We rent equipment to restaurants and hotels, and our customers are short of people to carry dishes. We want a robot waiter to rent by the month; units will move from site to site and get knocked by chairs and trolleys.

1. The robot is a friendly figure with a head. It brings dishes on one tray from kitchen to table and speaks to the guests. We need 200 a year.
2. It follows the 30 mm magnetic floor tape already laid at our sites, in closed loops with curves down to 500 mm radius, and reads the RFID floor cards at the tables.
3. It carries 15 kg at 0.5 m/s. The tray offers at least 400 x 230 mm of flat surface, 650 to 850 mm above the floor, and keeps in a spilled litre.
4. Seated guests serve themselves. Leave 200 mm of clear room for feet and chair legs under the tray's front edge.
5. It is at most 650 mm wide and 1.45 m high, turns within a 1.3 m circle, and weighs at most 60 kg, so that two people can load it.
6. Floors have edges up to 3 mm and ramps up to 1:12.
7. It runs 20 hours on a charge and recharges within 10 hours from 220 V mains. One technician changes the battery on site in ten minutes.
8. It senses people ahead. A latching stop within staff's reach halts it within 0.3 m from full speed, and it stays upright even with the load on the tray's front half.
9. A guest sends it on with one touch. A screen of at least 5 inches shows messages.
10. It is wiped daily with a damp cloth. Our depot replaces any damaged outer panel with hand tools.
11. This is a mid-priced product. The maker is a small builder of service robots: tooling must pay back within the first year's batch, and two fitters do the assembly.

**Design reasoning**

**A tray that hangs out in front**

Foot room settles the layout. A tray above the base would be steadier, but would leave no room for feet. I put the tray's front edge 560 mm ahead of the skirt's middle and the skirt's front at 298 mm, which leaves 262 mm clear.

The price is balance. I plan on 45 kg, but a sum of the pieces comes nearer 51 kg, so I use 51 here. I estimate its centre 11 mm behind the middle and 334 mm up. With 15 kg on the tray, counted at the level of its floor, the centre moves to 85 mm ahead and 432 mm up.

**Wheels for a centre of mass that moves**

Two driven wheels turn the robot on the spot. With their axle 60 mm ahead of the middle and casters only behind, the loaded robot would fall on its tray. An axle as far forward as front casters can touch the floor, at 191 mm, would hold it as well as they do, but leave the tape sensor only 70 mm ahead, too little warning for steering. I keep the axle at 60 mm, which gives the sensor a lead of 200 mm, and put a caster at each corner.

The front casters swivel 215 mm ahead, about 5 mm clear of the tape sensor at their closest. Trailing, they touch the floor at 191 mm. On a 500 mm curve the tape runs 200²/(2 x 500) = 40 mm off the sensor's middle, within its 160 mm width.

**Grip on uneven floors**

Six rigid wheels would leave the driven pair hanging over a dip. Each drive unit therefore slides on two 12 mm rods, 12 mm up and 9 mm down. Two 46 N springs and the unit's own 30 N put about 123 N on each wheel.

The springs also try to lift the tail. Loaded, gravity holds the robot down about the front casters with 647 N x 0.106 m = 68.6 N m, and the springs take away 246 N x 0.131 m = 32.2 N m. The remaining 36.4 N m lets the rear casters lift at 1.28 m/s². A 4.3 kg steel plate under the battery supplies 16 N m of this. Without it they would lift at about 0.75 m/s², less than the 0.9 m/s² that I allow the stop. The droop is short because, once the tail lifts, the springs push the body over until the rebound pads meet, at about 4 degrees.

**Two motors between two wheels**

The wheels' inner faces are 345 mm apart and each gearmotor is 158 mm long, so two in line would leave 29 mm for all gears and bearings. I let the motors overlap, one ahead of the axle and one behind. A 20:40 spur pair of module 1.25 sets each off by 37.5 mm, which leaves 23 mm between the 52 mm bodies.

With the 14:1 gearhead, 3000 rpm becomes 107 rpm, or 0.7 m/s on a 125 mm wheel. On a 1:12 ramp the loaded robot needs 54 N for the slope, about 13 N for rolling and 20 N to gain speed at 0.3 m/s². That is 2.7 N m a wheel against 4 rated. At the 9 N m peak the teeth carry 360 N, about 64 MPa at the root in case-hardened 16MnCr5. If the whole robot rests on its two driven wheels, the 12 mm axle sees 324 N x 25 mm / 170 mm³ = 48 MPa at the outer bearing's face. Even three times that, for the sharp shoulder and the pressed-on ring, stays well under the 250 MPa or so that C45 bears in rotating bending.

**A frame that carries, a skin that doesn't**

A tray hung on plastic shells would work loose in rental use. Instead a 5 mm S235 chassis plate carries aluminium pillars, two 3 mm decks and a welded mast of 25 x 2 mm square tube. Two tubes of the same size run forward through the arms to the tray. Each takes 75 N at 300 mm from its front bolt, about 30 MPa at the drilled section. Steel sleeves keep the bolts from crushing the tubes. Shims under the mast take up its welding error.

The tray is formed from 4 mm ABS and screwed from below into bonded cleats, so no hole pierces the food surface.

**Skins for 200 a year**

Injection moulds for panels a metre high would not pay back in one batch, and laminating by hand would take too much labour. The skins are vacuum formed in 3 mm ABS, split into front, back and two sides so that each leaves a simple tool. Ribs, bezels and hem rails are laser-sintered PA12, which needs no tool and follows the curved skins. The ribs are bonded inside the shells and most take brass inserts, and slots in the decks let the fitters set the gaps.

Carriers and motor plates are milled, because they hold gear centres and bearing seats. Plates and brackets are laser cut; pillars and axles are turned.

**Face, voice and touch**

The face is translucent ABS, lit from behind by two lamp boards. Speakers sit behind the ears and a touch sensor under the crown; the grey paint contains no metal flake, which would screen it. The 5.8 inch screen sits upright in the chest. Four ultrasonic sensors in the skirt fan out to about 30 degrees each side.

**Power, and a stop that keeps the dishes on**

A 25.6 V, 40 Ah lithium iron phosphate pack holds 1024 Wh. At 35 W and four fifths discharge it lasts 23 hours. It lies low at the rear and slides out through a hatch, with breaker and fuses just inside.

The latching stop button, 900 mm up on the back, opens two relays in series. One lays the motors on a 15 ohm resistor, so braking starts at about 0.9 m/s² and fades with speed; the logic stays on. A much harder stop would lift the rear casters.

The motors' power leads stay in the base, with slack for the springing. One loom rises through grommets in the decks and a guide on the mast to the panel, screen and head.

**Building and repairing**

The fitters build the drive units on the bench, hang them under the plate, and add casters, battery box and decks. Mast and tray bars follow, then front shell, neck collar, sides, head, back, battery, hatch and tray. The switch panel is fixed to the mast, so the back shell comes off without a lead.

**Verdicts**

- Tape and curves: the geometry fits; tracking and card reading to be tested.
- Payload and speed: met, 15 kg at 0.5 m/s. The wheels reach 0.7 m/s, and a ramp takes 2.7 N m of their rated 4. With all 15 kg at the front of one tray bar, its steel sees about 75 MPa of S235's 235.
- Tray: met, about 450 x 260 mm flat at 765 mm. It is 24 mm deep and holds over 2 litres when level. On a 1:12 ramp a litre stands 19 mm deep at the lower end; whether braking slops it over has to be tested.
- Foot room: met, 262 mm as drawn; the larger skirt may take up to 62 mm of it.
- Size: met, 560 mm wide, 1.3 m high, turning in 1.09 m.
- Mass: met as drawn, 45 kg planned and about 51 kg summed. That leaves 9 kg for the brakes and the larger base; to be summed again.
- 3 mm edges: missed on a greasy floor, elsewhere to be tested. I estimate that the loaded robot needs a friction of 0.55, which a greasy floor won't give. So the controller, which doesn't do this yet, must take edges on the run, and back off slowly first if the robot has stopped against one: at 0.5 m/s it carries 66 kg x 0.5²/2 = 8 J, and raising its whole weight takes 647 N x 3 mm = 2 J. Whether the dishes stand the jolt has to be tested.
- Ramps: missed in part. Going down, a full load must stand in the tray's middle or behind it, or ordinary braking lifts the tail. Going up needs a friction of 87/246 = 0.35, and up to 87/186 = 0.47 at the foot, where the springs press less; to be tested. A greasy ramp may not give that, so stronger springs have to be worked out with the casters' places. Front casters at least 50 mm farther ahead must add (647 N - 246 N) x 0.05 m = 20 N m. With the present springs even a front-loaded tail then lifts only at 1.6 m/s², or 0.8 downhill; stronger ones lower both, so the casters may have to go farther still.
- Running time: 23 hours as drawn, but 1024 Wh x 0.8 / 40 W = 20.5 hours with the brakes. That is too close to 20 on an estimated 35 W, so the draw has to be measured.
- Charging: 40 Ah at 5 A takes 8 hours plus the final taper; to be tested. Each robot needs a 29.2 V, 5 A charger for 220 V mains, with a plug wired for its socket; it still has to go on the parts list.
- Battery change: four screws, two straps and a plug; to be timed.
- Sensing people: fitted, with 2 m range; to be tested.
- Stop: about 0.2 m estimated on the level, to be tested. With the load over the tray's front half the tail lifts at about 0.94 m/s², and sooner under tall dishes, so the margin is thin. Missed on a 1:12 ramp: the slope pulls with 54 N against at most 59 N of braking, and there is no parking brake. Each gearmotor needs a spring-applied brake that stops and holds the robot there. Brakes and resistor together mustn't lift the tail, there or on the level, and the pair of brakes may draw 5 W on average, or the charge won't last 20 hours. Their grip and timing have to be worked out with the casters' places: 54 N to hold the slope and the resistor's 59 N make 113 N at the floor, but a front-loaded tail lifts at 66 kg x 0.94 m/s² = 62 N as drawn, and at about 106 N with the front casters 50 mm farther ahead.
- Touch and screen: fitted, 5.8 inches; touch to be tested, since a seated guest must reach up to the crown at 1.3 m.
- Speech: fitted, two 3 W speakers; whether guests hear them in a full room is to be tested.
- Wiping: to be tested. Only the bearings are sealed, so no hosing.
- Panels: met with hand tools, as I supply the spares with their fittings bonded in, but the front shell is slow, because tray, bar covers, back and sides come off first.
- Knocks: not shown. What a chair or trolley does to the 3 mm skins and their bonded ribs has to be tested.
- Cost, tooling payback and two fitters' hours for 200 robots: not costed; all three have to be worked out before release.

Two weak spots remain. A person leaning on the loaded tray's front rim with about 120 N (647 N x 77 mm / 422 mm, once it leans on its pads) overturns the robot, and less is enough with the load forward. Empty, a sideways push of some 26 N at the crown lifts a caster. Neither can stand: the casters must go farther out under a larger skirt, into the 62 mm of foot room and 90 mm of width to spare. How far, and with what droop, has to be worked out and then tested.

None of this is in the model below yet. The brakes, the springs, the casters' new places and the costing hold up its release.

design.py (build123d, millimetres) builds the pieces and their assembly, and ends with product, the parts list, where each made piece names the folder of its shop programs. Its other words: bodies: what moves as one, the first standing still; joins: how the copies of a body hold; joints: a tree, each at 0 in the pose drawn; stops: copies that meet at the end of a range; couples: gears, screws, belts and cables; rolls: how it runs on the floor; springs: their two ends; cables: drawn only; order: each copy with the way it comes from, and how far; show: about six seconds of the product at work; along: threaded on before the wire is fixed; carries: the load of its use; yearly: how many are made in a year; spec: the ratings, loads, sizes and flows of such a product; drives: what moves each axis; tools: tool points with their payload. Part 1 of 3:

FILE: design.py
"""Tape-guided waiter robot with one tray. The origin lies on the floor under the middle of the skirt; the robot faces -y, so its left is +x."""

import functools
import math
from bisect import bisect

from build123d import *


# ------------------------------------------------------------------ body skin
WALL = 3  # formed ABS
BOND = 0.2  # elastic glue line
GAP, PAINT_T = 0.3, 0.1  # between covers that can be set; primer and paint
PLAY, NECK_GAP = 0.5, 1  # round a printed fitting in its window; between head and collar
FLARE = 0.15  # slope of a forming tool beyond the trim line
HEM_Z, RED_Z, NAPE_Z = 100, 140, 1063
# z, x of the seam between a side panel and the front or back shell
SEAM = [(60, 193), (140, 191), (250, 186), (350, 183), (450, 179), (550, 169), (620, 156), (690, 134), (760, 115), (850, 109), (930, 108), (1000, 116), (1090, 128)]
LAP = 10  # the front shell runs this far under the side panels
# z, y in the middle, x and y of a point at the seam
FRONT = [(70, -299, 192, -220), (140, -297, 191, -220), (250, -291, 186, -220), (350, -286, 183, -220), (450, -279, 179, -219), (550, -268, 169, -219), (620, -258, 156, -219), (690, -247, 134, -219), (760, -238, 115, -219), (850, -233, 109, -218), (900, -229, 108, -213), (950, -221, 109, -205), (989, -214, 114, -197)]
CHEST_R, CHEST_TURN, CHEST_END_Y = 58, (10, 83), -145  # the chest rounds over into the shoulders
BACK = [(70, 298, 192, 219), (140, 297, 191, 218), (250, 288, 186, 212), (350, 272, 183, 197), (450, 245, 179, 173), (550, 205, 169, 140), (620, 167, 156, 110), (690, 125, 134, 81), (760, 88, 115, 58), (850, 72, 109, 55), (960, 70, 110, 55), (1090, 70, 128, 55)]
# z, then x and y of three points across a side panel: front edge, crown, rear edge
SIDE = [(70, 208, -224, 281, 0, 207, 222), (140, 206, -224, 279, 0, 205, 221), (250, 202, -224, 274, 0, 202, 215), (350, 198, -224, 266, -5, 199, 200), (450, 193, -223, 254, -15, 195, 176), (550, 183, -223, 238, -30, 188, 143), (620, 171, -222, 222, -45, 178, 113), (690, 150, -222, 198, -62, 162, 82), (760, 131, -222, 165, -78, 146, 60), (850, 125, -222, 155, -80, 142, 56), (960, 129, -210, 153, -80, 142, 56), (1090, 137, -196, 153, -80, 145, 56)]
# y, z and corner radius of a side panel's outline, taken at OUTLINE_X
SIDE_OUTLINE = [(-226, 80, 0), (222, 80, 0), (222, 370, 1200), (56, 750, 200), (56, 1065, 12), (-196, 1036, 62), (-222, 880, 400)]
OUTLINE_X, SIDE_DRAFT, SIDE_EDGE_R = 150, 2, 7
ARM = [(660, 200), (720, 213), (780, 218), (850, 215), (920, 207), (990, 195), (1060, 181)]  # z, x of the arm's crown
ARM_Y, ARM_CROWN_R, ARM_DRAFT, ARM_EDGE_R, ARM_BLEND = -62, 380, 2, 13, 8
ARM_OUTLINE = [(-230, 684, 20), (-6, 684, 45), (-31, 1038, 38), (-113, 1038, 38), (-116, 759, 55), (-230, 759, 20)]
SHOULDER_INSERT = [(-90, 858, 6), (-52, 858, 6), (-52, 1004, 18), (-90, 1004, 18)]
SHOULDER_CAP = [(-87, 961, 15), (-55, 961, 15), (-55, 1001, 15), (-87, 1001, 15)]  # an oval that stands proud at the insert's top
INSERT_PROUD, CAP_PROUD, INSERT_GROOVE = 0.5, 2, (909, 914, 1)  # the groove across it: from z, to z, depth under the arm's crown
HEM_TAPER, HEM_ENDS = 8, (-224, 220)
SENSOR_BAND, SENSOR_BAND_Z = (322, 58, 6), 209  # width, height, corner radius
SONAR_D, SONAR_X = 20, (-140, -52, 52, 140)
SLEEVE_SQUEEZE = 0.3  # of a sonar's rubber sleeve in its hole
SCREEN, SCREEN_AT = (128, 76), (0, -235, 889)
BEZEL, BEZEL_DEPTH, BEZEL_LIP = (140, 88, 5), 31, 1.5
PANE, LCD_HOLES = (134, 82, 2), (148, 44)
HATCH, HATCH_OPENING, HATCH_Z, HATCH_SCREWS = (324, 308, 20), (264, 260, 14), 261, (294, 220)  # for the battery, the breaker and the fuses
VENT, VENT_PITCH, HATCH_GAP, HATCH_BOSS = (76, 7), (164, 18), 0.1, (18, 11)
SWITCH_PANEL, SWITCH_PANEL_AT, SWITCH_PITCH, PANEL_T = (150, 56, 8), (0, 74, 900), 48, 4
PANEL_H, PANEL_PLAY, PANEL_SCREWS, PANEL_BOSS_D = 20, 1.5, (48, 38), 13  # the panel is fixed to the mast and looks through the back shell
FLANGE = 7  # by which a printed fitting is bonded behind its window
NECK = [(0, -174, 150), (94, -122, 36), (98, 20, 15)]  # x, y, corner radius
NAPE_PLAN = [(130, -200, 0), (130, 32, 0), (110, 76, 0)]  # the shoulders' top runs under the side panels
SHOULDER_TOP = ((CHEST_END_Y + GAP, 1037.5), (75, 1064))  # y, z
RIB_H, RIB_W, LUG_W, SEAT_T = 12, 14, 18, 4

# ------------------------------------------------------------------ head, about the middle of the face's seam
HEAD_AT = (0, -94, 1182)
HEAD_OUTLINE = [(0, 124, 650), (152, 101, 68), (175, -28, 300), (170, -114, 50), (0, -118, 1500)]  # x, z, corner radius
BAND_W, HEAD_DRAFT = 88, 3
FACE = (95, 224, 800, 26, -72)  # depth, radius across, radius upright, edge radius, height of the apex
REAR = (68, 520, 900, 32, 0)  # the same for the rear cover
EYE_X, EYE_Z, EYE_D, EYE_DEPTH, EYE_SLOPE = 76, -4, 72, 2.5, 25
CHIN, CHIN_PROUD = [(-60, -130, 0), (60, -130, 0), (55, -77, 7), (-55, -77, 7)], (0, -8, -3)
EAR_AT, EAR, GRILLE, GRILLE_T, GRILLE_SINK = (180, BAND_W / 2, -2), (78, 80, 18), (66, 68, 13), 2, 1.5
SPEAKER_X, SPEAKER_D, SPEAKER_HOLES = 154, 50, 60
EYE_BOARD, EYE_BOARD_HOLES, EYE_BOARD_Y, EYE_PLUG_Y = (30, 54), 45, -5, -10
FACE_SCREWS, REAR_SCREW_Z = (256, 34), 66
HEAD_PAD, HEAD_PAD_Z, HEAD_SCREWS = (90, 66, 12), -121, (60, 34)
TOUCH_AT, MICROPHONE_AT, MICROPHONE = (0, 50, 110), (110, -115), (10, 6)
SADDLE_T, LIP_PLAY = 3, 0.7  # of the fittings that are bonded inside the band

# ------------------------------------------------------------------ tray
TRAY, TRAY_Y, TRAY_Z, TRAY_H = (490, 300, 36), -410, 761, 28
TRAY_WALL, TRAY_RIM, TRAY_LIP, TRAY_SLOPE = 4, 13, 10, 8
BAR_X, BAR_Y, BAR_Z = 146, (-512, -45), 727
COVER_W, COVER_Y, COVER_R = 56, (-521, -232.5), 8
TRAY_SCREW_Y, CLEAT = (-470, -310), (44, 220, 8)

# ------------------------------------------------------------------ frame, all
CHASSIS_Z, CHASSIS_T, CHASSIS_L, CHASSIS_W, CHASSIS_END_R, CHASSIS_SIDE_R = 112, 5, 580, 510, 267, 380
CHASSIS_WINDOWS = [((0, -60), (124, 214, 20)), ((190, 50), (70, 56, 15)), ((-190, 50), (70, 56, 15))]  # place, size
CHASSIS_TOP = CHASSIS_Z + CHASSIS_T
EDGE_BREAK = 0.4  # on both faces of the chassis plate, round its rim and its windows
PILLAR_D, PILLAR_L, PILLAR_X, PILLAR_Y, PILLAR_TAP, STUD_L, TOMMY_D = 16, 180, 135, (-165, 105), 20, 30, 5
DECK_T = 3
MIDDLE_Z = CHASSIS_TOP + PILLAR_L
TOP_Z = MIDDLE_Z + DECK_T + PILLAR_L
MIDDLE_DECK = [(165, -185, 25), (165, 175, 30), (95, 234, 30)]
TOP_DECK = [(120, -234, 30), (212, -140, 30), (212, 95, 20), (75, 208, 20)]
DECK_WINDOW, DECK_WINDOW_AT = (70, 90, 15), (75, -50)  # warm air rises through the top deck
TUBE, TUBE_WALL, TUBE_R = 25, 2, 3
SLEEVE_D, SLEEVE_BORE, SLEEVE_L, SLEEVE_HOLE = 12, 8.5, TUBE - TUBE_WALL, 12.2  # keeps a bolt from crushing a tube
NOTCH_X = BAR_X + TUBE / 2 + 2  # where the bars leave the arms
MAST_Y, POST_X, FOOT_Z, FOOT_OVER = -85, 70, TOP_Z + DECK_T, 17
# The welded mast is good to 2 mm in height. Packs of 0.2 mm shims under its feet, 0 to 4 mm thick, level it and bring its
# shoulder plate to the height that the shells' ribs are bonded for.
SHIM_T = 2
MAST_Z = FOOT_Z + SHIM_T
SHOULDER_Z, SHOULDER_T, SHOULDER_PLATE = 1000, 3, [(130, -177, 20), (130, 40, 10)]
SHOULDER_LEVEL = SHOULDER_Z + SHOULDER_T
POST_L = SHOULDER_Z - MAST_Z - 2 * TUBE
FOOT_L = PILLAR_Y[1] - PILLAR_Y[0] + 2 * FOOT_OVER
CROSS_L, CROSSBAR_L = 2 * PILLAR_X + TUBE + 10, 2 * BAR_X + 34
NECK_Y = HEAD_AT[1] + BAND_W / 2
HAT_W, HAT_FOOT, HAT_L, HAT_T = 100, 22, 70, 2
HAT_H = HEAD_AT[2] + HEAD_PAD_Z - SHOULDER_LEVEL
YOKE_H, YOKE_T, YOKE_BORE = 56, 2, 26  # the switch bracket, from the posts to the back of the switch panel
YOKE_W, YOKE_Y = 2 * POST_X + TUBE + 2 * YOKE_T, (MAST_Y - 6, SWITCH_PANEL_AT[1] - PANEL_H)
FRONT_HEM, BACK_HEM, SIDE_HEM = (75, -238), (174, 196), [(232, -80), (232, 80)]  # screws of the shells
FRONT_DECK, BACK_DECK, SIDE_DECK = (90, -222), (60, 194), [(200, -110), (200, 80)]
FRONT_TOP, SIDE_TOP, NECK_POSTS, BACK_TOP = (70, -168), (121, 5), [(108, -120), (92, 30)], (40, 50, 1040)
LOOM_AT, LOOM_BORE, LEAD_BORE, LOOM_GUIDE_W = (0, -20), 40, 16, 64
CLEAR = {3: 3.4, 4: 4.5, 5: 5.5, 6: 6.6, 8: 9}
PITCH = {3: 0.5, 4: 0.7, 5: 0.8, 6: 1, 8: 1.25}
INSERT_L = {3: 5, 4: 8, 5: 8}
WASHERS = {"pinion": (4.3, 16, 1.5), "axle": (5.3, 20, 2), "rod": (6.4, 24, 2), "foot": (6.4, 12, 1.6), "shim": (6.4, 18, SHIM_T), "bar": (8.4, 16, 1.6), "tray": (5.3, 15, 1.2)}  # bore, outside, thickness
PANEL_DEPTH, PANEL_NUT_H = {"Stop button": 45, "Main switch": 40, "Socket": 26}, 4

# ------------------------------------------------------------------ drive unit, along the axle from the robot's middle, all
WHEEL_D, WHEEL_W, TRACK, TYRE_T = 125, 35, 380, 10
AXLE_Y, AXLE_Z, WHEEL_X = -60, WHEEL_D / 2, (TRACK - WHEEL_W) / 2  # the axle lies between the centres of mass, empty and loaded
MODULE, GEAR_TEETH, PINION_TEETH, BACKLASH = 1.25, 40, 20, 0.08  # they run in grease in the carrier's pocket
CENTRES = MODULE * (GEAR_TEETH + PINION_TEETH) / 2
GEAR_X, GEAR_W, PINION_X, PINION_W = 115, 14, 114, 16
SHAFT_D, SLIP_D, COLLAR_D, LEAD_IN = 12, 11.97, 16, 0.5
KEY, KEY_SEAT, KEY_TOP, SHORT_KEY, LONG_KEY = 4, 3.5, 7.8, 10, 25  # DIN 6885 for a 12 shaft
BEARING_D, BEARING_W, SPACER_L = 28, 8, 10  # 6001-2RS
JOURNAL_D, SEAT_D = SHAFT_D + 0.005, BEARING_D + 0.01  # k5 and H7: the inner rings are pressed on, the standing outer rings slide in by hand
BEARING_X = (GEAR_X + GEAR_W + SPACER_L, GEAR_X + GEAR_W + 2 * SPACER_L + BEARING_W)
COLLAR_X = BEARING_X[1] + BEARING_W
AXLE_X, AXLE_TAP = (GEAR_X + 1, WHEEL_X + WHEEL_W - 1), 13
AXLE_KEYS = ((GEAR_X + 8, SHORT_KEY), (TRACK / 2, LONG_KEY))  # middle, length
CIRCLIP_D, CIRCLIP_T, GROOVE_W = 29.4, 1.2, 1.3  # DIN 472 for a 28 bore
CARRIER_X, CARRIER_L, CASE_L, POCKET_L, POCKET_W, LIP_D = 109, 58, 30, 26, 57, 23
CASE_Y, CASE_H, CASE_R, BOSS_D = (-78, 70), 65, 6, 42
MOTOR_PLATE_T, MOTOR_PLATE_Y = 6, (-78, 42)
MOTOR_X = CARRIER_X - MOTOR_PLATE_T
MOTOR_D, MOTOR_L, PILOT_D, MOTOR_PCD = 52, 158, 28, 42
CASE_SCREWS = [(x, y) for y in (-69, 33) for x in (-24, 24)]
DOWEL_D, DOWELS, CASE_TAP = 4, [(0, -72), (0, 36)], 12
DOWEL_TIGHT, DOWEL_SLIP, DOWEL_DEPTH = DOWEL_D - 0.03, DOWEL_D + 0.03, 8
GUIDE_X, GUIDE_Y, ROD_D, ROD_L, PAD_T, PAD_D = 153, 55, 12, 81, 3, 24
TRAVEL, DROOP = 12, 9  # up and down; the rebound pads keep the springs from pushing the body on over its front casters
BUSH_SEAT, BUSH_L = 16, 35  # H7, for ISO 2795 bushes
BUSH_D, BUSH_BORE = BUSH_SEAT + 0.03, ROD_D + 0.03  # r7 outside; the E7 bore closes to this when it is pressed in
ROD_Z = CHASSIS_Z - ROD_L
BUSH_Z = ROD_Z + PAD_T + DROOP
SPRING_D, SPRING_WIRE, SPRING_COILS, SPRING_FREE = 18, 1.6, 7.5, 57  # 46 N each; with its own unit a wheel bears 123 N, and 93 N at the foot of a 1:12 ramp
SPRING_L = CHASSIS_Z - BUSH_Z - BUSH_L
WHEEL_WINDOW, BUMP_PADS, BUMP_D, BUMP_T = (46, 116, 8), [(124, 45), (124, -45)], 20, 5

# ------------------------------------------------------------------ casters, sensors, supply and boards
# A caster stands at each corner, as far out as the tape sensor and the hem let it swivel, so that the front pair shows a little under the hem
# The battery lies low at the back, on a counterweight.
# With 15 kg on the tray its rear casters stay down to 1.3 m/s2, or on a slope of 7.5 degrees; it then leans on its rebound pads, and tips forward at 10 degrees (27 empty).
# Empty, a caster lifts at 34 N m from the side. Loaded, it creeps over a 3 mm edge at a friction of 0.55; the foot of a 1:12 ramp takes 7.5 mm of droop.
REAR_CASTER, FRONT_CASTER, FRONT_CASTER_TURN = (130, 206), (135, -215), 35  # the front plates are turned to lie along the chassis plate's rim
CASTER_D, CASTER_W, CASTER_H, TRAIL = 75, 25, 100, 24
CASTER_PLATE, CASTER_PLATE_T, CASTER_HOLES, CASTER_AXLE_D, BLOCK_T = 60, 3, 45, 8, CHASSIS_Z - CASTER_H
TAPE_SENSOR, TAPE_AT = (160, 17, 46), (0, -253, 62)
READER, READER_AT = (90, 48, 32), (0, 100, 62)
BRACKET_W, BRACKET_T, BRACKET_FOOT, BRACKET_TAIL, BRACKET_HOLES, BRACKET_SCREW_Y = 60, 3, 32, 10, 40, 22
BRACKET_H = CHASSIS_Z - TAPE_AT[2]
LEAD_HOLES = {"left motor": (-84, AXLE_Y - CENTRES), "right motor": (84, AXLE_Y + CENTRES), "tape": (0, -195), "reader": (170, READER_AT[1] + READER[1] / 2)}
# With its plug pulled and its straps opened at the rear, the battery slides out level over the hatch's sill, by its handle.
BATTERY, BATTERY_Y, MAT_T, BATTERY_PLUG, HANDLE = (240, 180, 140), 160, 3, (16, 14, 16), (116, 28, 20, 4)  # handle: width, reach, height, thickness
COUNTERWEIGHT, COUNTERWEIGHT_T, COUNTERWEIGHT_Y = (244, 154, 20), 15, 177
BOX_T, BOX_H, BOX_PLAY, BOX_PITCH, RELIEF_D = 1.5, 26, 1, (90, 116), 10
STRAP_X, STRAP_W, STRAP_T, STRAP_REACH = 80, 25, 1.5, BATTERY[1] / 2 + 5
BOX_Z = CHASSIS_TOP + COUNTERWEIGHT_T
BATTERY_Z = BOX_Z + BOX_T + MAT_T
MAIN_BOARD, MAIN_BOARD_AT, MAIN_BOARD_HOLES, BOARD_T, STANDOFF_L = (130, 90), (0, 75), (59, 78), 1.6, 12
BOARD_R, STANDOFF_HOLE, CLINCH_HOLE = 3, 4.2, 5.4  # corner radius; holes for self-clinching M3 standoffs and M4 nuts
# where each lead plugs into the main board
PLUGS = {"sonar 1": (-45, -38), "sonar 2": (-32, -38), "tape": (-16, -38), "reader": (16, -38), "sonar 3": (32, -38), "sonar 4": (45, -38),
         "right driver": (-46, 38), "right encoder": (-32, 38), "head": (-15, 38), "computer": (16, 38), "left encoder": (31, 38), "left driver": (45, 38),
         "supply": (-58, -24), "stop": (-58, 16), "brake coil": (-58, 27), "main coil": (-58, 5), "charger": (58, 22), "rail": (58, 8)}
# bought modules: size of the body, and the places on their deck
MIDDLE_UNITS = {"Motor driver": ((56, 80, 28), [(85, -85), (-85, -85)]), "Relay": ((44, 34, 42), [(-105, 25), (105, 25)]), "Breaker": ((22, 36, 46), [(-30, 190)]), "Fuse block": ((48, 40, 30), [(25, 190)]),
                "Brake resistor": ((29, 50, 18), [(-105, 165)]), "Precharge resistor": ((27, 28, 15), [(105, 165)])}
TOP_UNITS = {"Computer": ((130, 70, 26), [(0, 62)]), "Converter": ((58, 50, 22), [(-60, -155)]), "Amplifier": ((54, 46, 20), [(60, -155)])}
UNIT_EAR, UNIT_FLANGE = 8, 3

FROM_BELOW = (Align.CENTER, Align.CENTER, Align.MIN)
FROM_ABOVE = (Align.CENTER, Align.CENTER, Align.MAX)


# ================================================================== shapes that the skin is cut from
def eased(table, z):
    """The row of a table at height z, on curves that pass through its rows and never overshoot them."""
    k = min(max(bisect([r[0] for r in table], z) - 1, 0), len(table) - 2)
    rate = lambda j, i: (table[j + 1][i] - table[j][i]) / (table[j + 1][0] - table[j][0])

    def slope(j, i):
        p, q = rate(max(j - 1, 0), i), rate(min(j, len(table) - 2), i)
        return 2 * p * q / (p + q) if p * q > 0 else 0

    h = table[k + 1][0] - table[k][0]
    t = (z - table[k][0]) / h
    return [(1 + 2 * t) * (1 - t) ** 2 * table[k][i] + t * (1 - t) ** 2 * h * slope(k, i) + t * t * (3 - 2 * t) * table[k + 1][i] + t * t * (t - 1) * h * slope(k + 1, i) for i in range(1, len(table[0]))]


def spaced(a, b, count):
    return [a + (b - a) * k / (count - 1) for k in range(count)]


def sag(radius, reach):
    return radius - math.sqrt(radius**2 - reach**2)


def both(*points):
    """Each point and its mirror image."""
    return [(side * x, *rest) for side in (1, -1) for x, *rest in points]


def four(pitch, x=0, y=0):
    return [(x + i * pitch[0] / 2, y + j * pitch[1] / 2) for i in (1, -1) for j in (1, -1)]


def whole(half):
    """The corners of a symmetric outline, from those of its right half."""
    return [*half, *((-x, y, r) for x, y, r in half[::-1] if x)]


def grown(size, by):
    return size[0] + 2 * by, size[1] + 2 * by, size[2] + by


def slab(x=(-400, 400), y=(-400, 400), z=(-400, 1400)):
    return Solid.make_box(x[1] - x[0], y[1] - y[0], z[1] - z[0], Plane((x[0], y[0], z[0])))


def outline(corners, inset=0.0):
    """A face within corners (u, v, radius) that run anticlockwise, moved in by inset."""
    points, bends = [Vector(c[:2]) for c in corners], []
    for k, corner in enumerate(points):
        a, b = (corner - points[k - 1]).normalized(), (points[(k + 1) % len(points)] - corner).normalized()
        turn = math.atan2(a.cross(b).Z, a.dot(b))
        inward = (Vector(-a.Y, a.X) + Vector(-b.Y, b.X)).normalized()
        corner = corner + inward * (inset / math.cos(turn / 2))
        radius = corners[k][2] - math.copysign(1, turn) * inset if corners[k][2] else 0
        reach = radius * abs(math.tan(turn / 2))
        bends.append((corner - a * reach, corner + inward * math.copysign(radius / math.cos(turn / 2) - radius, turn), corner + b * reach))
    edges = []
    for k, bend in enumerate(bends):
        edges.append(Edge.make_line(bends[k - 1][2], bend[0]))
        if corners[k][2]:
            edges.append(Edge.make_three_point_arc(*bend))
    return Face(Wire(edges))


def drafted(corners, plane, start, end, draft=0, inset=0.0):
    """An outline on a plane, drawn from start to end along its normal, and narrowing by the draft."""
    if not draft:
        return Solid.extrude(plane.offset(start) * outline(corners, inset), plane.z_dir * (end - start))
    slope = math.tan(math.radians(draft))
    return Solid.make_loft([plane.offset(h) * outline(corners, inset + h * slope).outer_wire() for h in (start, end)], ruled=True)


def window(size, z, y, x=0):
    """A rounded rectangle at height z, drawn through the range y."""
    w, h, r = size
    return drafted(whole([(w / 2, -h / 2, r), (w / 2, h / 2, r)]), Plane.XZ.shift_origin((x, 0, z)), -y[1], -y[0])


def longer(a, m, b, extra):
    """Start, middle and end of the level arc through a, m and b, carried on at both ends."""
    arc = Edge.make_three_point_arc(a, m, b)
    angle = math.copysign(math.degrees(extra / arc.radius), (a - m).cross(m - b).Z)
    centre = arc.arc_center
    return centre + (a - centre).rotate(Axis.Z, -angle), arc @ 0.5, centre + (b - centre).rotate(Axis.Z, angle)


def bulge(arcs, inset, inward, depth):
    """A solid lofted through level arcs, moved in by inset square to its skin, and closed by drafted sides and a flat back at depth along inward."""
    wires = []
    for k, row in enumerate(arcs):
        centre = Edge.make_three_point_arc(*row).arc_center
        radial = [(p - centre).normalized() for p in row]
        rise = [b - a for a, b in zip(arcs[max(k - 1, 0)], arcs[min(k + 1, len(arcs) - 1)])]
        lean = [math.atan2(-d.dot(r), d.Z) for d, r in zip(rise, radial)]
        drop = inset * math.sin(lean[1])
        a, m, b = (p - r * ((inset - drop * math.sin(t)) / math.cos(t)) - Vector(0, 0, drop) for p, r, t in zip(row, radial, lean))
        c, d = (p + (Vector(inward) + (p - q).normalized() * FLARE) * (depth - p.dot(Vector(inward))) for p, q in ((b, a), (a, b)))
        wires.append(Wire([Edge.make_three_point_arc(a, m, b), Edge.make_line(b, c), Edge.make_line(c, d), Edge.make_line(d, a)]))
    return Solid.make_loft(wires)


def cushion(walls, crown, way, radius, above=-math.inf):
    """Drafted walls under a crown, with the edge between them rounded."""
    with BuildPart() as part:
        add(walls)
        add(crown, mode=Mode.INTERSECT)
        top = max(part.faces(), key=lambda f: f.normal_at().dot(Vector(way)) * f.area)
        fillet([e for e in top.edges() if e.bounding_box().max.Z > above], radius)
    return part.part


@functools.cache
def between_seams(extra=0.0):
    """All that lies between the left and the right seam, each moved out by extra."""
    points = [(eased(SEAM, z)[0] + extra, z) for z in spaced(SEAM[0][0], SEAM[-1][0], 22)]
    with BuildPart() as part:
        with BuildSketch(Plane.XZ):
            with BuildLine():
                left, right = Spline(points), Spline([(-x, z) for x, z in points])
                Line(left @ 0, right @ 0)
                Line(left @ 1, right @ 1)
            make_face()
        extrude(amount=400, both=True)
    return part.part


def shell_arc(table, z, recede=0.0):
    middle, x, y = eased(table, min(z, table[-1][0]))
    row = longer(Vector(-x, y, z), Vector(0, middle, z), Vector(x, y, z), 45)
    centre = Edge.make_three_point_arc(*row).arc_center
    return [p + (centre - p).normalized() * recede for p in row]


def side_arc(z):
    row = eased(SIDE, z)
    return [Vector(row[i], row[i + 1], z) for i in (0, 2, 4)]


def on_shell(table, x, z):
    """The place on the front or back shell, with its z pointing out of the skin."""

    def point(x, z):
        arc = Edge.make_three_point_arc(*shell_arc(table, z))
        return Vector(x, arc.arc_center.Y + math.copysign(math.sqrt(arc.radius**2 - x**2), table[0][1]), z)

    across, up = point(x + 1, z) - point(x - 1, z), point(x, z + 1) - point(x, z - 1)
    return Plane(point(x, z), across, across.cross(up) * -math.copysign(1, table[0][1])).location


@functools.cache
def front_body(inset=0.0):
    top, (start, end) = FRONT[-1][0], map(math.radians, CHEST_TURN)
    upright = [shell_arc(FRONT, z) for z in (*spaced(FRONT[0][0], top - 70, 26), top - 45, top - 25, top - 10)]
    turned = [shell_arc(FRONT, top + CHEST_R * (math.sin(t) - math.sin(start)), CHEST_R * (math.cos(start) - math.cos(t))) for t in spaced(start, end, 11)]
    return bulge(upright + turned, inset, (0, 1, 0), -60)


@functools.cache
def back_body(inset=0.0):
    return bulge([shell_arc(BACK, z) for z in spaced(BACK[0][0], BACK[-1][0], 28)], inset, (0, -1, 0), 0)


@functools.cache
def flank_body(inset=0.0):
    crown = bulge([longer(*side_arc(z), 30) for z in spaced(SIDE[0][0], SIDE[-1][0], 32)], inset, (-1, 0, 0), -60)
    walls = drafted(SIDE_OUTLINE, Plane.YZ.offset(OUTLINE_X), -55, 140, SIDE_DRAFT, inset)
    return cushion(walls, crown, (1, 0, 0), SIDE_EDGE_R - inset, above=HEM_Z)


@functools.cache
def arm_crown(inset=0.0):
    return bulge([[Vector(eased(ARM, z)[0] - sag(ARM_CROWN_R, y - ARM_Y), y, z) for y in (-250, -115, 20)] for z in spaced(ARM[0][0], ARM[-1][0], 12)], inset, (-1, 0, 0), -60)


@functools.cache
def arm_body(inset=0.0):
    return cushion(drafted(ARM_OUTLINE, Plane.YZ.offset(OUTLINE_X), -50, 80, ARM_DRAFT, inset), arm_crown(inset), (1, 0, 0), ARM_EDGE_R - inset)


@functools.cache
def side_body(inset=0.0):
    """The flank with the arm blended into it."""
    with BuildPart() as part:
        add(flank_body(inset))
        add(arm_body(inset))
        fillet([e for e in part.edges(Select.NEW) if e.bounding_box().max.X > 125], ARM_BLEND + inset)
    return part.part


def bar_notch():
    y, z = (-260, -205), (BAR_Z - 1.5, BAR_Z + TUBE + 1)
    return drafted([(y[0], z[0], 0), (y[1], z[0], 0), (y[1], z[1], 0), (y[0], z[1], 0)], Plane.YZ.offset(NOTCH_X), -70, 0, SIDE_DRAFT)


def head_prism(y, inset=0.0):
    return drafted(whole(HEAD_OUTLINE[::-1]), Plane.XZ, -y[1], -y[0], 0, inset)


@functools.cache
def head_crown(shape, inset=0.0):
    """The doubly curved front of the face or rear cover, bulging toward -y from its seam."""
    depth, across, upright, _, apex = shape
    arcs = [[Vector(x, sag(across, x) + sag(upright, z - apex) - depth, z) for x in (-195, 0, 195)] for z in spaced(-150, 150, 9)]
    return bulge(arcs, inset, (0, 1, 0), 80)


@functools.cache
def head_body(shape, inset=0.0):
    walls = drafted(whole(HEAD_OUTLINE[::-1]), Plane.XZ, -20, 100, HEAD_DRAFT, inset)
    return cushion(walls, head_crown(shape, inset), (0, -1, 0), shape[3] - inset)


@functools.cache
def face_body(inset=0.0):
    """The face with a shallow dish at each eye, whose rim is a gentle slope."""
    slope = math.radians(EYE_SLOPE)
    with BuildPart() as part:
        add(head_body(FACE, inset))
        for x, z in both((EYE_X, EYE_Z)):
            point, normal = head_crown(FACE).find_intersection_points(Axis((x, -200, z), (0, 1, 0)))[0]
            radius = EYE_D / 2 + inset / math.sin(slope)
            cone = Solid.make_cone(radius - 12 / math.tan(slope), radius + 3 / math.tan(slope), 15, Plane(point, z_dir=normal).offset(-12))
            add(cone - head_crown(FACE, EYE_DEPTH + inset), mode=Mode.SUBTRACT)
    return part.part


@functools.cache
def tray_body(inset=0.0):
    """A block with the tray's upper side, or with its underside at an inset of one wall."""
    with BuildPart() as part:
        with BuildSketch(Plane.XY.offset(TRAY_H - TRAY_LIP)):
            RectangleRounded(*grown(TRAY, -inset))
        extrude(amount=TRAY_LIP - inset, taper=1)
        extrude(part.faces().sort_by(Axis.Z)[0], amount=TRAY_H + inset)
        with BuildSketch(Plane.XY.offset(TRAY_H)):
            RectangleRounded(*grown(TRAY, inset / math.cos(math.radians(TRAY_SLOPE)) - TRAY_RIM))
        extrude(amount=TRAY_WALL - TRAY_H - inset, taper=TRAY_SLOPE, mode=Mode.SUBTRACT)
        fillet(part.edges().group_by(Axis.Z)[-1], 6 - inset)
        fillet(part.edges().filter_by_position(Axis.Z, TRAY_WALL - inset - 0.01, TRAY_WALL - inset + 0.01), 4 + inset)
    return part.part


def holes(places, d, depth):
    """Flat-bottomed holes down the z of each place."""
    with Locations(*places):
        Cylinder(d / 2, depth, align=FROM_ABOVE, mode=Mode.SUBTRACT)


def insert_holes(places, thread):
    holes(places, thread + 1, INSERT_L[thread] + 2)


def facing(way, *points):
    """Places whose z points that way."""
    return [Plane(p, z_dir=way).location for p in points]


def under(z, points):
    return facing((0, 0, -1), *((x, y, z) for x, y in points))


def over(z, points):
    return [Location((x, y, z)) for x, y in points]


def lifted(places, by):
    return [place * Pos(0, 0, by) for place in places]


def mirrored(piece):
    with BuildPart() as part:
        add(piece.mirror(Plane.YZ))
    return part.part


# ================================================================== formed shells
def make_front_shell():
    with BuildPart() as part:
        add(front_body())
        add(front_body(WALL).fuse(slab(y=(-120, 0))), mode=Mode.SUBTRACT)
        add(between_seams(LAP), mode=Mode.INTERSECT)
        add(slab(y=(-400, CHEST_END_Y), z=(HEM_Z, 1400)), mode=Mode.INTERSECT)
        add(window(grown(SENSOR_BAND, PLAY), SENSOR_BAND_Z, (-320, -200)), mode=Mode.SUBTRACT)
        add(window(grown(BEZEL, PLAY), SCREEN_AT[2], (-260, -190)), mode=Mode.SUBTRACT)
    return part.part


def hatch_places():
    return [on_shell(BACK, x, z) for x, z in four(HATCH_SCREWS, 0, HATCH_Z)]


def make_back_shell():
    with BuildPart() as part:
        add(back_body() & slab(y=(20, 400), z=(HEM_Z, NAPE_Z)))
        add(back_body(WALL), mode=Mode.SUBTRACT)
        add(between_seams(-2 * GAP), mode=Mode.INTERSECT)
        add(window(HATCH_OPENING, HATCH_Z, (200, 320)), mode=Mode.SUBTRACT)
        add(window(grown(SWITCH_PANEL, PANEL_PLAY), SWITCH_PANEL_AT[2], (30, 100)), mode=Mode.SUBTRACT)
        holes(facing((0, 1, 0), *both((BACK_TOP[0], 80, BACK_TOP[2]))), 10, 30)
        holes([p * Pos(0, 0, 2) for p in hatch_places()], CLEAR[5], 8)
    return part.part


def vents():
    with BuildSketch(Plane.XZ) as slots:
        with Locations((0, HATCH_Z)), GridLocations(*VENT_PITCH, 2, 5):
            SlotOverall(*VENT)
    return slots.sketch


def make_hatch():
    with BuildPart() as part:
        add(back_body(-WALL - HATCH_GAP) & window(HATCH, HATCH_Z, (180, 320)))
        add(back_body(-HATCH_GAP), mode=Mode.SUBTRACT)
        extrude(vents(), -320, mode=Mode.SUBTRACT)
        holes([p * Pos(0, 0, 5) for p in hatch_places()], CLEAR[4], 8)
    return part.part


@functools.cache
def make_left_panel():
    with BuildPart() as part:
        add(side_body())
        add(slab(z=(RED_Z, 1400)), mode=Mode.INTERSECT)
        add(between_seams(), mode=Mode.SUBTRACT)
        add(side_body(WALL), mode=Mode.SUBTRACT)
        add(bar_notch(), mode=Mode.SUBTRACT)
        add(drafted(SHOULDER_INSERT, Plane.YZ, 175, 230, 0, -PLAY), mode=Mode.SUBTRACT)
    return part.part


def make_right_panel():
    return mirrored(make_left_panel())


def make_face_shell():
    with BuildPart() as part:
        add(face_body() & slab(y=(-200, -GAP)))
        add(face_body(WALL), mode=Mode.SUBTRACT)
    return part.part


def make_rear_cover():
    with BuildPart() as part:
        add(head_body(REAR) & slab(y=(-200, -GAP)))
        add(head_body(REAR, WALL), mode=Mode.SUBTRACT)
        holes(facing((0, -1, 0), (0, -80, REAR_SCREW_Z), (0, -80, -REAR_SCREW_Z)), 10, 40)
    return part.part


def make_tray():
    with BuildPart() as part:
        add(tray_body())
        add(tray_body(TRAY_WALL), mode=Mode.SUBTRACT)
        with BuildSketch(Plane.XY.offset(TRAY_H - TRAY_LIP)):
            RectangleRounded(*grown(TRAY, 5))
            RectangleRounded(*grown(TRAY, -TRAY_WALL - 1), mode=Mode.SUBTRACT)
        extrude(amount=-2 * TRAY_H, mode=Mode.SUBTRACT)
    return part.part


# ================================================================== printed fittings of the body
def rib(row, body, z, span, screws, way):
    """A strip that is bonded inside a shell and stands on a deck, with a lug and an M4 insert for each screw."""
    arc = Edge.make_three_point_arc(*row)
    with BuildPart() as part:
        with BuildSketch(Plane.XY.offset(z)):
            with Locations((arc.arc_center.X, arc.arc_center.Y)):
                Circle(arc.radius + 20)
                Circle(arc.radius - RIB_W, mode=Mode.SUBTRACT)
            for x, y in screws:
                SlotCenterPoint((x + 40 * way[0], y + 40 * way[1]), (x, y), LUG_W)
        extrude(amount=RIB_H)
        add(span, mode=Mode.INTERSECT)
        add(body(WALL + BOND), mode=Mode.INTERSECT)
        insert_holes(under(z, screws), 4)
    return part.part


def make_front_hem_rib():
    return rib(shell_arc(FRONT, CHASSIS_TOP), front_body, CHASSIS_TOP, slab((-150, 150), (-400, -150)), both(FRONT_HEM), (0, -1))


def make_front_deck_rib():
    return rib(shell_arc(FRONT, FOOT_Z), front_body, FOOT_Z, slab((-130, 130), (-400, -150)), both(FRONT_DECK), (0, -1))


def make_front_top_rib():
    return rib(shell_arc(FRONT, SHOULDER_LEVEL, 12), front_body, SHOULDER_LEVEL, slab((-90, 90), (-400, -150)), both(FRONT_TOP), (0, -1))


def make_back_hem_rib():
    return rib(shell_arc(BACK, CHASSIS_TOP), back_body, CHASSIS_TOP, slab((-185, 185), (150, 400)), both(BACK_HEM), (0, 1))


def make_back_deck_rib():
    return rib(shell_arc(BACK, FOOT_Z), back_body, FOOT_Z, slab((-165, 165), (150, 400)), both(BACK_DECK), (0, 1))


@functools.cache
def make_left_deck_rib():
    return rib(side_arc(FOOT_Z), flank_body, FOOT_Z, slab((150, 400), (-135, 105)), SIDE_DECK, (1, 0))


def make_right_deck_rib():
    return mirrored(make_left_deck_rib())


@functools.cache
def make_left_top_rib():
    return rib(side_arc(SHOULDER_LEVEL), flank_body, SHOULDER_LEVEL, slab((100, 400), (-24, 40)), [SIDE_TOP], (1, 0))


def make_right_top_rib():
    return mirrored(make_left_top_rib())


def make_back_top_rib():
    x, y, z = BACK_TOP
    with BuildPart() as part:
        add(slab((-x - 16, x + 16), (y, 90), (z - 10, z + 10)))
        add(back_body(WALL + BOND), mode=Mode.INTERSECT)
        with Locations(*facing((0, 1, 0), *both((x, 80, z)))):
            CounterBoreHole(CLEAR[4] / 2, 4.5, 80 - y - SEAT_T)
    return part.part


def hem_plan(z, crown_inset, end_inset):
    arc = Edge.make_three_point_arc(*side_arc(RED_Z))
    with BuildSketch(Plane.XY.offset(z)) as plan:
        with Locations((arc.arc_center.X, arc.arc_center.Y)):
            Circle(arc.radius - crown_inset, align=Align.CENTER)
        with Locations((OUTLINE_X, sum(HEM_ENDS) / 2)):
            Rectangle(200, HEM_ENDS[1] - HEM_ENDS[0] - 2 * end_inset, align=(Align.MIN, Align.CENTER), mode=Mode.INTERSECT)
        fillet(plan.vertices().filter_by_position(Axis.X, OUTLINE_X + 1, 240), SIDE_EDGE_R - end_inset)
    return plan.sketch.face()


@functools.cache
def make_left_hem_rail():
    outside = Solid.make_loft([hem_plan(HEM_Z, HEM_TAPER, 0).outer_wire(), hem_plan(RED_Z - GAP, 0.5, 0).outer_wire()], ruled=True)
    with BuildPart() as part:
        add(outside)
        add(flank_body(WALL + BOND) & slab((200, 400), (-180, 180), (RED_Z - 2, RED_Z + RIB_H)))  # lip
        loft([hem_plan(HEM_Z - 1, HEM_TAPER + 3.5, 2.5), hem_plan(RED_Z + RIB_H + 1, 6.5, 2.5)], ruled=True, mode=Mode.SUBTRACT)
        add(between_seams(), mode=Mode.SUBTRACT)
        for x, y in SIDE_HEM:  # lugs
            add(outside & slab((x - LUG_W / 2, 400), (y - LUG_W / 2, y + LUG_W / 2), (CHASSIS_TOP, CHASSIS_TOP + RIB_H)) & slab((0, 264)))
        insert_holes(under(CHASSIS_TOP, SIDE_HEM), 4)
    return part.part


def make_right_hem_rail():
    return mirrored(make_left_hem_rail())


@functools.cache
def make_left_shoulder_insert():
    with BuildPart() as part:
        add(arm_crown(-INSERT_PROUD) & drafted(SHOULDER_INSERT, Plane.YZ, 170, 230))
        add(arm_crown(-CAP_PROUD) & drafted(SHOULDER_CAP, Plane.YZ, 170, 230))
        add(slab((170, 230), (-110, -30), INSERT_GROOVE[:2]) - arm_crown(INSERT_GROOVE[2]), mode=Mode.SUBTRACT)
        add(arm_crown(WALL + BOND) & drafted(SHOULDER_INSERT, Plane.YZ, 170, 230, 0, -4))  # flange
        add(arm_crown(WALL + 3), mode=Mode.SUBTRACT)
    return part.part


def make_right_shoulder_insert():
    return mirrored(make_left_shoulder_insert())


def sonar_places():
    return [on_shell(FRONT, x, SENSOR_BAND_Z) * Pos(0, 0, 0.3) for x in SONAR_X]


def make_sensor_band():
    with BuildPart() as part:
        add(front_body(-1) & window(SENSOR_BAND, SENSOR_BAND_Z, (-320, -200)))
        add(front_body(WALL + BOND) & window(grown(SENSOR_BAND, FLANGE), SENSOR_BAND_Z, (-320, -200)))
        add(front_body(WALL + 2.5), mode=Mode.SUBTRACT)
        add(front_body(1.5) & window(grown(SENSOR_BAND, -2.5), SENSOR_BAND_Z, (-320, -200)), mode=Mode.SUBTRACT)
        with Locations(*lifted(sonar_places(), -0.5)):
            Cylinder(SONAR_D / 2 + 3.5, 12, align=FROM_ABOVE)
        holes([p * Pos(0, 0, 2) for p in sonar_places()], SONAR_D + 5, 2)
        holes(sonar_places(), SONAR_D, 20)
    return part.part


def lcd_places():
    return facing((0, 1, 0), *((x, SCREEN_AT[1] + BEZEL_DEPTH, z) for x, z in four(LCD_HOLES, 0, SCREEN_AT[2])))


def make_screen_bezel():
    _, y, z = SCREEN_AT
    with BuildPart() as part:
        add(window(BEZEL, z, (y, y + BEZEL_DEPTH)))
        fillet(part.edges().group_by(Axis.Y)[0], 2)
        add(front_body(WALL + BOND) & window((BEZEL[0] + 20, BEZEL[1] + 12, 8), z, (y, y + BEZEL_DEPTH)))  # flange
        add(window((*SCREEN, 1), z, (y - 1, y + 5)), mode=Mode.SUBTRACT)
        add(window((PANE[0] + 2, PANE[1] + 2, 2), z, (y + BEZEL_LIP, y + 40)), mode=Mode.SUBTRACT)
        insert_holes(lcd_places(), 3)
    return part.part


def make_screen_pane():
    with BuildPart() as part:
        with BuildSketch():
            RectangleRounded(*PANE[:2], 2)
        extrude(amount=PANE[2])
    return part.part


def make_hatch_boss():
    with BuildPart() as part:
        Cylinder(HATCH_BOSS[0] / 2, HATCH_BOSS[1], align=FROM_ABOVE)
        insert_holes([Location()], 4)
    return part.part


def switch_places():
    x, y, z = SWITCH_PANEL_AT
    return facing((0, 1, 0), *((x + k * SWITCH_PITCH, y, z) for k in (-1, 0, 1)))


PANEL_TAPS = facing((0, -1, 0), *((x, YOKE_Y[1], z) for x, z in four(PANEL_SCREWS, 0, SWITCH_PANEL_AT[2])))


def make_switch_panel():
    """It stays on the mast with its leads when the back shell comes off; the shell bears on its flange when it is pushed."""
    _, y, z = SWITCH_PANEL_AT
    with BuildPart() as part:
        add(window(SWITCH_PANEL, z, (y - PANEL_H, y)))
        fillet(part.edges().group_by(Axis.Y)[-1], 2)
        add(back_body(WALL + PLAY) & window(grown(SWITCH_PANEL, FLANGE), z, (y - PANEL_H, y)))
        add(window(grown(SWITCH_PANEL, -3), z, (y - 30, y - PANEL_T)), mode=Mode.SUBTRACT)
        with Locations(*PANEL_TAPS):
            Cylinder(PANEL_BOSS_D / 2, PANEL_H - 1, align=FROM_ABOVE)
        holes(switch_places(), 22.4, 10)  # IEC 60947-5-1 mounting hole, 22 mm
        insert_holes(PANEL_TAPS, 4)
    return part.part


def make_neck_collar():
    (y0, z0), (y1, z1) = SHOULDER_TOP
    deck = [(y0, z0 - WALL, 0), (y1, z1 - WALL, 0), (y1, z1, 0), (y0, z0, 0)]
    below = [(-200, 900, 0), (y1, 900, 0), (y1, z1 - 1, 0), (y0, z0 - 1, 0), (y0, z0 + GAP, 0), (-200, z0 + GAP, 0)]
    x, y, z = BACK_TOP
    with BuildPart() as part:
        add(drafted(whole(NECK), Plane.XY, 1020, 1072) - drafted(below, Plane.YZ, -150, 150))
        add(drafted(deck, Plane.YZ, -130, 130) & drafted(whole(NAPE_PLAN), Plane.XY, 1000, 1080))
        add(slab(y=(30, 400)) - back_body(WALL + GAP), mode=Mode.SUBTRACT)
        add(drafted(whole(NECK), Plane.XY, 1020, 1080, 0, WALL), mode=Mode.SUBTRACT)
        add(Pos(HEAD_AT) * head_prism((-120, 160), -NECK_GAP), mode=Mode.SUBTRACT)
        for px, py in both(*NECK_POSTS):  # posts
            with Locations((px, py, SHOULDER_LEVEL)):
                Cylinder(6, z0 - 1.5 + (py - y0) * (z1 - z0) / (y1 - y0) - SHOULDER_LEVEL, align=FROM_BELOW)
        for side in (1, -1):  # lugs for the back shell
            add(slab((side * x - 8, side * x + 8), (y - 12, y), (z - 8, z + 19)))
        insert_holes(under(SHOULDER_LEVEL, both(*NECK_POSTS)) + facing((0, 1, 0), *both(BACK_TOP)), 4)
    return part.part


def make_bar_cover():
    """About the middle line of its bar's underside, with y measured from the robot's origin."""
    top, (y0, y1) = TRAY_Z - BAR_Z - PLAY, COVER_Y
    with BuildPart() as part:
        add(slab((-COVER_W / 2, COVER_W / 2), (y0, y1), (-WALL, top)))
        fillet([e for e in part.edges() if e.center().Y < y1 - 1 and e.center().Z < top - 1], COVER_R)
        with BuildPart(mode=Mode.SUBTRACT) as room:
            add(slab((2 - COVER_W / 2, COVER_W / 2 - 2), (y0 + 2, y1 + 1), (0, top - 2)))
            fillet([e for e in room.edges() if e.center().Y < y1 and e.center().Z < top - 3], COVER_R - 2)
            with BuildSketch(Plane.XY.offset(top - 2)):
                with Locations((0, sum(TRAY_SCREW_Y) / 2)):
                    RectangleRounded(*grown(CLEAT, 1))
            extrude(amount=3)
        holes(over(1, [(0, y) for y in TRAY_SCREW_Y]), CLEAR[5], 6)
    return part.part


CLEAT_TAPS = under(0, [(0, y - sum(TRAY_SCREW_Y) / 2) for y in TRAY_SCREW_Y])


def make_tray_cleat():
    with BuildPart() as part:
        with BuildSketch():
            RectangleRounded(*CLEAT)
        extrude(amount=TRAY_Z - BAR_Z - TUBE - BOND)
        with BuildSketch():
            with GridLocations(CLEAT[0] / 2 + 6, 0, 2, 1):
                RectangleRounded(10, CLEAT[1] - 12, 3)
        extrude(amount=6, mode=Mode.SUBTRACT)
        insert_holes(CLEAT_TAPS, 5)
    return part.part


# ================================================================== band and printed pieces of the head
FACE_BOSSES = facing((0, 1, 0), *((x, 0, z) for x, z in four(FACE_SCREWS, 0, EYE_Z)))
EYE_PADS = facing((0, 1, 0), *((x, EYE_BOARD_Y, z) for x, z in four((2 * EYE_X, EYE_BOARD_HOLES), 0, EYE_Z)))
REAR_LUGS = facing((0, 1, 0), (0, BAND_W, REAR_SCREW_Z), (0, BAND_W, -REAR_SCREW_Z))
SPEAKER_EARS = [facing((-side, 0, 0), (side * SPEAKER_X, EAR_AT[1], EAR_AT[2] + up * SPEAKER_HOLES / 2))[0] for side in (1, -1) for up in (1, -1)]
HEAD_FEET = under(HEAD_PAD_Z, four(HEAD_SCREWS, 0, BAND_W / 2))


def on_band(x, z):
    """The place half way across the band that is nearest to x and z, with its z pointing out of the skin."""
    skin = outline(whole(HEAD_OUTLINE[::-1])).outer_wire()
    point = skin.closest_points(Vertex(x, z, 0))[0]
    along = skin.tangent_at(point)
    return Plane((point.X, BAND_W / 2, point.Y), z_dir=(along.Y, 0, -along.X)).location


BAND_HOLES = [*((on_band(x, z), SPEAKER_D - 5) for x, z in both((170, EAR_AT[2]))), (on_band(*MICROPHONE_AT), MICROPHONE[0] + GAP)]
BAND_END_X = HEAD_PAD[0] / 2 + GAP  # the strip ends beside the head's foot


def make_head_band():
    with BuildPart() as part:
        add(head_prism((0, BAND_W)))
        add(head_prism((-1, BAND_W + 1), WALL), mode=Mode.SUBTRACT)
        add(slab((-BAND_END_X, BAND_END_X), z=(-200, 0)), mode=Mode.SUBTRACT)
        for place, d in BAND_HOLES:
            holes(lifted([place], 2), d, 10)
    return part.part


def saddle(span, *blocks):
    """What a fitting has within its span inside the band: a bonded face, lips that locate face and rear cover, and its own blocks."""
    room = head_prism((0, BAND_W), WALL + BOND / 2)
    with BuildPart() as part:
        add(room)
        add(head_prism((-WALL, BAND_W + WALL), WALL + LIP_PLAY))
        add(head_prism((-10, BAND_W + 10), WALL + SADDLE_T), mode=Mode.SUBTRACT)
        add(span, mode=Mode.INTERSECT)
        add([block & room for block in blocks])
    return part.part


def rear_leg(z):
    return slab((-LUG_W / 2, LUG_W / 2), (BAND_W - RIB_H, BAND_W), z)


@functools.cache
def make_left_speaker_seat():
    _, y, z = EAR_AT
    with BuildPart() as part:
        add(saddle(slab((100, 200), z=(z - 36, z + 36)), slab((SPEAKER_X, 200), (y - 26, y + 26), (z - 36, z + 36)),
                   slab((FACE_SCREWS[0] / 2 - LUG_W / 2, 200), (0, SEAT_T), (EYE_Z - 26, EYE_Z + 26))))
        holes(facing((1, 0, 0), EAR_AT), SPEAKER_D - 5, 40)
        holes(lifted(FACE_BOSSES[:2], 5), CLEAR[4], 6)
        insert_holes(SPEAKER_EARS[:2], 3)
    return part.part


def make_right_speaker_seat():
    return mirrored(make_left_speaker_seat())


def make_head_spine():
    """Two legs take a hand's push on the crown down to the head's foot; the rear one holds the rear cover."""
    front, legs = (BAND_W - HEAD_PAD[1]) / 2, (HEAD_PAD_Z + HEAD_PAD[2] + BOND / 2, 125)
    with BuildPart() as part:
        add(saddle(slab((-20, 20), z=(0, 200)), slab((-20, 20), (front, BAND_W), (TOUCH_AT[2], legs[1])), rear_leg(legs), slab((-RIB_H / 2, RIB_H / 2), (front, front + RIB_H), legs)))
        insert_holes(REAR_LUGS, 4)
    return part.part


def make_head_foot():
    with BuildPart() as part:
        add(saddle(slab((-68, 68), z=(-200, 0)), rear_leg((HEAD_PAD_Z, HEAD_PAD_Z + HEAD_PAD[2]))))
        with Locations((0, BAND_W / 2, HEAD_PAD_Z)):
            Box(*HEAD_PAD, align=FROM_BELOW)
        holes(under(HEAD_PAD_Z, [(0, BAND_W / 2)]), 22.4, 20)
        insert_holes(HEAD_FEET, 5)
    return part.part

def make_eye_carrier():
    with BuildPart() as part:
        add(slab((-170, 170), (-11, -8), (EYE_Z - 28, EYE_Z + 28)))
        for side in (1, -1):
            add(slab(sorted((side * 142, side * 170)), (-50, -8), (EYE_Z - 28, EYE_Z + 28)))
        with Locations(*facing((0, 1, 0), *both((EYE_X, -8, EYE_Z)))):
            Cylinder(17.5, 90, align=FROM_ABOVE)
        with Locations(*FACE_BOSSES):
            Cylinder(6, 12, align=FROM_ABOVE)
        with Locations(*EYE_PADS):
            Cylinder(4, 9, align=FROM_ABOVE)
        add(face_body(WALL + BOND), mode=Mode.INTERSECT)
        holes(facing((0, 1, 0), *both((EYE_X, -7, EYE_Z))), 30, 95)
        insert_holes(FACE_BOSSES, 4)
        insert_holes(EYE_PADS, 3)
    return part.part


def make_chin():
    with BuildPart() as part:
        add(Pos(CHIN_PROUD) * head_body(FACE))
        add(drafted(CHIN, Plane.XZ, 62, 120), mode=Mode.INTERSECT)
        skin = [f for f in part.faces() if f.normal_at().Y < -0.2]
        rim = [e for f in skin for e in f.edges() if sum(e in g.edges() for g in skin) == 1 and e.bounding_box().min.Y < -80]
        fillet([e for e in rim if abs(e.center().X) > 50 or e.center().Z > CHIN[2][1] - 1], 3)
        add(head_body(FACE, -BOND), mode=Mode.SUBTRACT)
    return part.part


@functools.cache
def make_left_ear():
    front = Plane.YZ.offset(EAR_AT[0]).shift_origin(EAR_AT)
    with BuildPart() as part:
        with BuildSketch(front.offset(-18)):
            RectangleRounded(*grown(EAR, 2.5))
        extrude(amount=18, taper=8)
        fillet(part.edges().group_by(Axis.X)[-1], 3)
        add(head_prism((-5, BAND_W + 5), -BOND), mode=Mode.SUBTRACT)
        with BuildSketch(front):
            RectangleRounded(*grown(GRILLE, PLAY))
        extrude(amount=-GRILLE_SINK, mode=Mode.SUBTRACT)
        holes([front.location], SPEAKER_D + 4, 20)
    return part.part


def make_right_ear():
    return mirrored(make_left_ear())


def make_ear_grille():
    with BuildPart() as part:
        with BuildSketch():
            RectangleRounded(*GRILLE)
            Circle(1.25, mode=Mode.SUBTRACT)
            for ring in range(1, 5):
                with PolarLocations(6 * ring, 6 * ring):
                    Circle(1.25, mode=Mode.SUBTRACT)
        extrude(amount=GRILLE_T)
    return part.part


def make_cover_boss():
    with BuildPart() as part:
        with Locations(*facing((0, -1, 0), (0, 0, REAR_SCREW_Z))):
            Cylinder(7.5, 80, align=FROM_BELOW)
        with Locations(*facing((0, -1, 0), (0, 10 - REAR[0], REAR_SCREW_Z))):
            Cylinder(12, 20, align=FROM_BELOW)
        add(head_body(REAR, WALL + BOND), mode=Mode.INTERSECT)
        with Locations(*facing((0, -1, 0), (0, -80, REAR_SCREW_Z))):
            CounterBoreHole(CLEAR[4] / 2, 4.5, 80 - SEAT_T, 90)
    return part.part


# ================================================================== frame, all
PILLARS = both(*((PILLAR_X, y) for y in PILLAR_Y))
GUIDES = [(side * GUIDE_X, AXLE_Y + side * y) for side in (1, -1) for y in (GUIDE_Y, -GUIDE_Y)]
CASTERS = both(REAR_CASTER, FRONT_CASTER)
CASTER_SEATS = [Pos(x, y) * Rot(0, 0, math.copysign(FRONT_CASTER_TURN, x) if y < 0 else 0) for x, y in CASTERS]
BOX_SCREWS = four(BOX_PITCH, 0, COUNTERWEIGHT_Y)
CASTER_SCREWS = [tuple((seat * Pos(x, y)).position)[:2] for seat in CASTER_SEATS for x, y in four((CASTER_HOLES, CASTER_HOLES))]
BRACKET_SCREWS = both((BRACKET_HOLES / 2, TAPE_AT[1] + BRACKET_SCREW_Y)) + both((BRACKET_HOLES / 2, READER_AT[1] - BRACKET_SCREW_Y))
BOARD_POSTS = [(k * MAIN_BOARD_HOLES[0], j * MAIN_BOARD_HOLES[1] / 2) for k in (-1, 0, 1) for j in (-1, 1)]
STANDOFFS = [(MAIN_BOARD_AT[0] + x, MAIN_BOARD_AT[1] + y) for x, y in BOARD_POSTS]


def unit_screws(units):
    return [(x, y + side * (size[1] / 2 + UNIT_EAR)) for size, places in units.values() for x, y in places for side in (1, -1)]


CHASSIS_TAPS = {5: BRACKET_SCREWS + BOX_SCREWS, 6: CASTER_SCREWS}  # thread, places
MIDDLE_NUTS, TOP_NUTS = unit_screws(MIDDLE_UNITS), unit_screws(TOP_UNITS)
BOX_HOLES = [(x, y - BATTERY_Y) for x, y in BOX_SCREWS]
COUNTERWEIGHT_HOLES = {CLEAR[5]: four(BOX_PITCH), CLEAR[8]: [(x, y - COUNTERWEIGHT_Y) for x, y in CASTER_SCREWS if y > 0 and abs(x) < COUNTERWEIGHT[0] / 2]}  # the larger clear the tips of the casters' screws


def circles(points, d, mode=Mode.SUBTRACT):
    with Locations(*points):
        Circle(d / 2, mode=mode)


def slots(points, rotation, mode=Mode.SUBTRACT):
    """Room to set a shell in or out at its M4 screws."""
    with Locations(*points):
        SlotOverall(CLEAR[4] + 3, CLEAR[4] + 0.5, rotation, mode=mode)


def chassis_outline():
    """The rim and the windows, where a hand can reach."""
    with BuildSketch() as plan:
        SlotOverall(CHASSIS_L, 2 * CHASSIS_END_R, rotation=90)
        for side in both((CHASSIS_W / 2 - CHASSIS_SIDE_R, 0)):
            with Locations(side):
                Circle(CHASSIS_SIDE_R, mode=Mode.INTERSECT)
        fillet(plan.vertices().filter_by(lambda v: abs(v.X) > 1 and abs(v.Y) > 1), 30)
        with Locations(*both((TRACK / 2, AXLE_Y))):
            RectangleRounded(*WHEEL_WINDOW, mode=Mode.SUBTRACT)
        for place, size in CHASSIS_WINDOWS:
            with Locations(place):
                RectangleRounded(*size, mode=Mode.SUBTRACT)
    return plan.sketch


def chassis_holes():
    with BuildSketch() as plan:
        with Locations(*four((2 * STRAP_X, 2 * STRAP_REACH + STRAP_T), 0, BATTERY_Y)):
            RectangleRounded(STRAP_W + 1, 5, 1)
        for d, points in ((CLEAR[6], PILLARS + GUIDES), (LEAD_BORE + 4, LEAD_HOLES.values()), *CHASSIS_TAPS.items()):
            circles(points, d, Mode.ADD)
        slots(both(FRONT_HEM, BACK_HEM), 90, Mode.ADD)
        slots(both(*SIDE_HEM), 0, Mode.ADD)
    return plan.sketch


def make_chassis_plate():
    with BuildPart() as part:
        extrude(chassis_outline(), CHASSIS_T, (0, 0, 1))
        chamfer(part.faces().filter_by(Plane.XY).edges(), EDGE_BREAK)
        extrude(chassis_holes(), CHASSIS_T, (0, 0, 1), mode=Mode.SUBTRACT)
    return part.part


def make_middle_deck():
    with BuildPart() as part:
        with BuildSketch():
            add(outline(whole(MIDDLE_DECK)))
            circles(PILLARS, CLEAR[6])
            circles([LOOM_AT], LOOM_BORE + 4)
            circles(MIDDLE_NUTS, CLINCH_HOLE)
            circles(STANDOFFS, STANDOFF_HOLE)
        extrude(amount=DECK_T)
    return part.part
